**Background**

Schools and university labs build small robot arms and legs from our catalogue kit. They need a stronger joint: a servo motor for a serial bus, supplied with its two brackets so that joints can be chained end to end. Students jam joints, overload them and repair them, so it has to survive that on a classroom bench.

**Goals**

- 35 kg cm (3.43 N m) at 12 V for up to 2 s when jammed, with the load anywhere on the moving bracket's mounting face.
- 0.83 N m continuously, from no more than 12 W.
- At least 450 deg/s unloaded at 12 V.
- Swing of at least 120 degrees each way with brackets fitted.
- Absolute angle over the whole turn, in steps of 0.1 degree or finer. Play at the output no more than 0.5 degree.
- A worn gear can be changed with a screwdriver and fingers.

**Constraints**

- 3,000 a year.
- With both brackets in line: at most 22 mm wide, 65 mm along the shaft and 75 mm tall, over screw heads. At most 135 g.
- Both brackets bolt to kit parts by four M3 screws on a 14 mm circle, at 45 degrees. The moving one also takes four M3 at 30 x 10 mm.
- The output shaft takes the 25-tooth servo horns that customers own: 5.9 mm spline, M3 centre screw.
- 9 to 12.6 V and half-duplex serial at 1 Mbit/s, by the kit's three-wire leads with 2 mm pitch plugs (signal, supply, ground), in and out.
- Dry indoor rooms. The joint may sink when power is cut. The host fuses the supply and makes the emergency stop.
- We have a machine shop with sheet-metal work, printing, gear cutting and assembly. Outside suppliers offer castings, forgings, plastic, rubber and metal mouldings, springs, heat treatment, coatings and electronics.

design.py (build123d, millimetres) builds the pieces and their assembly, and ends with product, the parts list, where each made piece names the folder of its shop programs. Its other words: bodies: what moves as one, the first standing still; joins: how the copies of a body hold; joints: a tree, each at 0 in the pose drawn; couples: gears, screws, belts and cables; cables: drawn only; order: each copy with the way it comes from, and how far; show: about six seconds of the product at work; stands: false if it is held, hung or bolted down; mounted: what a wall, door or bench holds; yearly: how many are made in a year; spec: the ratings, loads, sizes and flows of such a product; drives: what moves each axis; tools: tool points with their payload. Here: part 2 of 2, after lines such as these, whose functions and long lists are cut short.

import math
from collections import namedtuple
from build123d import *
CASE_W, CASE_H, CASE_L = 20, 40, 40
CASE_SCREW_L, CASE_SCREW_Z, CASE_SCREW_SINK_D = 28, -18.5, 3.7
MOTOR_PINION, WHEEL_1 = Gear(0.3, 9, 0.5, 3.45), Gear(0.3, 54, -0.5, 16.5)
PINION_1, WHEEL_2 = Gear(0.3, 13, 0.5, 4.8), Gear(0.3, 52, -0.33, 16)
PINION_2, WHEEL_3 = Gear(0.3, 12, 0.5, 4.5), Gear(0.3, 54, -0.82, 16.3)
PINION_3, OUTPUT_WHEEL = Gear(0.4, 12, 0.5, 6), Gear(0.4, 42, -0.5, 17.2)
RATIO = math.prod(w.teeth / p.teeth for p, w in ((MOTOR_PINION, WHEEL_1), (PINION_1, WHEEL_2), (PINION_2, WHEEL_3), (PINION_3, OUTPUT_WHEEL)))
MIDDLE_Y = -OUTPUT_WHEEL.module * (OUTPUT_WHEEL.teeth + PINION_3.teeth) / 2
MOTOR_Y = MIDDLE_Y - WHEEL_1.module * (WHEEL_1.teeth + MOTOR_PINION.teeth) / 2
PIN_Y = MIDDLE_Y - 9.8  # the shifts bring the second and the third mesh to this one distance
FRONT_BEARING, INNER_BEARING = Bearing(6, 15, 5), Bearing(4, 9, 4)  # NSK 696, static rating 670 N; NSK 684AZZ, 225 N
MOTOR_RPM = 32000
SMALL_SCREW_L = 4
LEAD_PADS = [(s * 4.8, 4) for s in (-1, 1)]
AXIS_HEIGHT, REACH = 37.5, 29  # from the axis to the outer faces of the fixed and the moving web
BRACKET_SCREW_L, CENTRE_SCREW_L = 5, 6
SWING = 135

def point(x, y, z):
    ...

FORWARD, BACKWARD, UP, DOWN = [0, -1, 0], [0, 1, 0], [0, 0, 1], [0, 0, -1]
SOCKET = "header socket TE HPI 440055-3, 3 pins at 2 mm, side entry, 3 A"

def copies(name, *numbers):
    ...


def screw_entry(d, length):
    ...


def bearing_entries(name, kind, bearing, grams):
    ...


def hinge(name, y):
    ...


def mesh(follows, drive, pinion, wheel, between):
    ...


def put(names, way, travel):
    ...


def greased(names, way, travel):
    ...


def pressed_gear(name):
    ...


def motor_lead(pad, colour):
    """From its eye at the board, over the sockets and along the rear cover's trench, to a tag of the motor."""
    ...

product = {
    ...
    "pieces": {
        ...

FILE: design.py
        **bearing_entries("Front bearing", "NSK 696, open", FRONT_BEARING, 3.8),
        **bearing_entries("Deck bearing", "NSK 684AZZ", INNER_BEARING, 1.0),
        "Gear pin": {"bought": "hardened dowel pin 1.5 m6 x 8, steel, ISO 8734", "material": "hardened steel, 60 HRC", "finish": "ground steel", "grams": 0.11},
        "Shim": {"bought": "shim ring 1.5 x 3 x 0.2, steel", "material": "steel strip, cold rolled", "finish": "steel", "grams": 0.01},
        "Magnet": {"bought": "neodymium disc magnet 3 x 2, N45, diametrically magnetised", "material": "neodymium, nickel plated", "finish": "nickel", "grams": 0.11},
        "Socket": {"bought": SOCKET, "material": "PA66", "finish": "white plastic", "grams": 0.15},
        "Socket pin": {"bought": SOCKET, "material": "brass, tinned", "finish": "tin", "grams": 0.02},
        "Lead eye": {"bought": "ring terminal for M2, barrel bent up", "material": "brass, tinned", "finish": "tin", "grams": 0.11},
        "Lead screw": {**screw_entry(2, BRACKET_SCREW_L), "bought": f"pan head screw M2x{BRACKET_SCREW_L}, cross recess, small head, brass, with thread-locking patch",
                       "material": "brass C360", "finish": "brass"},  # steel would bend the magnet's field
        "Case screw": screw_entry(2, CASE_SCREW_L),
        "Small screw": screw_entry(1.6, SMALL_SCREW_L),
        "Mount screw": screw_entry(2, BRACKET_SCREW_L),
        "Horn screw": screw_entry(3, BRACKET_SCREW_L),
        "Centre screw": screw_entry(3, CENTRE_SCREW_L),
        "Idler washer": {"bought": "ISO7089 M3"},
    },
    "bodies": {
        "case": ["Middle case-1"],
        "output": ["Output gear-1", "Front bearing inner ring-1", "Deck bearing inner ring-1", "Magnet cup-1", "Magnet-1", "Driven horn-1", "Centre screw-1",
                   "Moving bracket-1", "Idler horn-1", "Idler bush-1", *copies("Horn screw", 1, 2, 3, 4, 5, 6)],
        "third gear": ["Third wheel-1", "Third pinion-1"],
        "second gear": ["Second wheel-1", "Second pinion-1"],
        "first gear": ["First wheel-1", "First pinion-1"],
        "rotor": ["Motor shaft-1", "Motor pinion-1"],
    },
    "joins": [
        ["Motor pinion-1", "Motor shaft-1", "glue"],  # retaining compound; the flat carries the torque
        ["First wheel-1", "First pinion-1", "press"],
        ["Second wheel-1", "Second pinion-1", "press"],
        ["Third wheel-1", "Third pinion-1", "press"],
        ["Deck bush-1", "Middle case-1", "press"],  # each bush is also caught between its seat's floor and a gear
        ["Cover bush-1", "Front cover-1", "press"],
        ["Gear pin-1", "Middle case-1", "press"],
        # The inner rings are push fits between shoulders, and need no join
        ["Front bearing outer ring-1", "Front cover-1", "press"],
        ["Deck bearing outer ring-1", "Middle case-1", "press"],
        ["Magnet cup-1", "Output gear-1", "press"],
        ["Magnet-1", "Magnet cup-1", "glue"],
        ["Idler bush-1", "Idler horn-1", "press"],
        ["Insulating film-1", "Rear cover-1", "glue"],
        *[[pin, "Control board-1", "solder"] for pin in copies("Socket pin", 1, 2, 3, 4, 5, 6)],
        *[[terminal, "Control board-1", "solder"] for terminal in copies("Lead terminal", 1, 2)],
    ],
    "joints": [
        {**hinge("output", 0), "range": [-SWING, SWING]},  # the controller's limit with the brackets on; the bare shaft turns all round
        hinge("third gear", MIDDLE_Y),
        hinge("second gear", PIN_Y),
        hinge("first gear", MIDDLE_Y),
        hinge("rotor", MOTOR_Y),
    ],
    "couples": [
        mesh("third gear", "output", PINION_3, OUTPUT_WHEEL, ["Third pinion-1", "Output gear-1"]),
        mesh("second gear", "third gear", PINION_2, WHEEL_3, ["Second pinion-1", "Third wheel-1"]),
        mesh("first gear", "second gear", PINION_1, WHEEL_2, ["First pinion-1", "Second wheel-1"]),
        mesh("rotor", "first gear", MOTOR_PINION, WHEEL_1, ["Motor pinion-1", "First wheel-1"]),
    ],
    # The motor gives 3.58 mN m/A over 0.15 A of its own, and the greased train passes 75%: 0.86 N m at 1 A, 3.5 N m at 3.6 A. The speed is without load.
    "drives": [{"joint": "output", "by": ["Motor-1", "Motor shaft-1"], "rated": 0.83, "peak": 3.43, "speed": round(6 * MOTOR_RPM / RATIO), "brake": False}],
    # The rated 8.5 kg cm, as a load on the moving web
    "tools": [{"on": "Moving bracket-1", "at": point(0, REACH, 0), "payload_kg": 2.9}],
    # Motor: bridge Q1 to Q4, 30 V, 5 A and over 20 A in pulses, through the red and the black lead. The comparator in U2 ends any pulse at 4.5 A.
    # Below that, controller U1 pulses it at 100 kHz and holds the winding to 3.6 A. A stall then draws 2.1 A through the 3 A socket; after 2 s the effort drops to a fifth.
    # Angle: Hall chip U4 under the magnet. Current: shunt R1 and amplifier U2, 0.4 V/A, on scale to 8 A. Heat: thermistor R8. Bus: sockets J1 and J2, buffer U5.
    # Behind each socket an electronic fuse, U6 and U7, opens at 3 A, whichever way the current runs, and stays open until the supply is cut.
    # There is no brake, fan or stop button: the host fuses VM, and stops the joint by cutting it.
    # The position loop, the limits and the cut-off are firmware in U1
    "cables": [motor_lead(LEAD_PADS[0], "red rubber"), motor_lead(LEAD_PADS[1], "black rubber")],
    "order": [
        {"put": ["Middle case-1"]},
        {"group": "motor", "steps": [{"put": ["Motor-1", "Motor shaft-1"]}, put(["Motor pinion-1"], FORWARD, 5)]},
        put(["@motor"], BACKWARD, 25),
        put(copies("Small screw", 1, 2), FORWARD, 10),
        put(["Deck bearing outer ring-1", "Deck bearing inner ring-1"], FORWARD, 8),
        put(["Deck bush-1", "Gear pin-1"], FORWARD, 12),
        # Each gear is greased on its teeth and in its bore or on its journals, and drops straight into place
        pressed_gear("First"),
        greased(["@first gear"], FORWARD, 12),
        put(["Shim-1"], FORWARD, 10),
        pressed_gear("Second"),
        greased(["@second gear"], FORWARD, 12),
        put(["Shim-2"], FORWARD, 8),
        pressed_gear("Third"),
        greased(["@third gear"], FORWARD, 15),
        {"group": "shaft", "steps": [{"put": ["Output gear-1"]}, put(["Magnet cup-1"], BACKWARD, 8), put(["Magnet-1"], BACKWARD, 5)]},
        greased(["@shaft"], FORWARD, 28),
        {"group": "front", "steps": [{"put": ["Front cover-1"]}, put(["Cover bush-1"], BACKWARD, 18),
                                     greased(["Front bearing outer ring-1", "Front bearing inner ring-1"], BACKWARD, 18)]},
        put(["@front"], FORWARD, 25),
        {"group": "board", "steps": [{"put": ["Control board-1"]},
                                     put(["Socket-1", *copies("Socket pin", 1, 2, 3)], BACKWARD, 6),
                                     put(["Socket-2", *copies("Socket pin", 4, 5, 6)], BACKWARD, 6),
                                     put(copies("Lead terminal", 1, 2), BACKWARD, 6)]},
        put(["@board"], BACKWARD, 18),
        put(copies("Small screw", 3, 4), BACKWARD, 16),
        # The leads come soldered to the motor's tags, and are screwed to the board here
        put(copies("Lead eye", 1, 2), BACKWARD, 10),
        put(copies("Lead screw", 1, 2), BACKWARD, 14),
        {"group": "rear", "steps": [{"put": ["Rear cover-1"]}, put(["Insulating film-1"], FORWARD, 10)]},
        put(["@rear"], BACKWARD, 12),
        put(copies("Case screw", 1, 2, 3, 4), BACKWARD, 38),
        put(["Fixed bracket-1"], DOWN, 25),
        put(copies("Mount screw", 1, 2), FORWARD, 10),
        put(copies("Mount screw", 3, 4), BACKWARD, 10),
        put(["Driven horn-1"], FORWARD, 8),
        put(["Centre screw-1"], FORWARD, 10),
        {"group": "idler", "steps": [{"put": ["Idler horn-1"]}, put(["Idler bush-1"], FORWARD, 8)]},
        greased(["@idler"], BACKWARD, 10),
        put(["Idler washer-1"], BACKWARD, 5),
        put(["Centre screw-2"], BACKWARD, 10),
        put(["Moving bracket-1"], UP, 20),
        put(copies("Horn screw", 1, 2, 3), FORWARD, 10),
        put(copies("Horn screw", 4, 5, 6), BACKWARD, 10),
    ],
    "show": [
        {"move": {"output": 60}, "seconds": 0.8},
        {"move": {"output": 130}, "seconds": 0.9},
        {"move": {"output": -130}, "seconds": 2.4},
        {"move": {"output": -45}, "seconds": 1},
        {"move": {"output": 0}, "seconds": 0.9},
    ],
    # It stands on the fixed web when idle, and is bolted down by it to carry a load
    "stands": False,
    "mounted": ["Fixed bracket-1"],
    "spec": {"grams": 124, "size": [CASE_W, 61.4, AXIS_HEIGHT + REACH], "volts": 12, "watts": 12,
             "loads": [{"joint": "output", "newton_metres": 3.43}]},
}
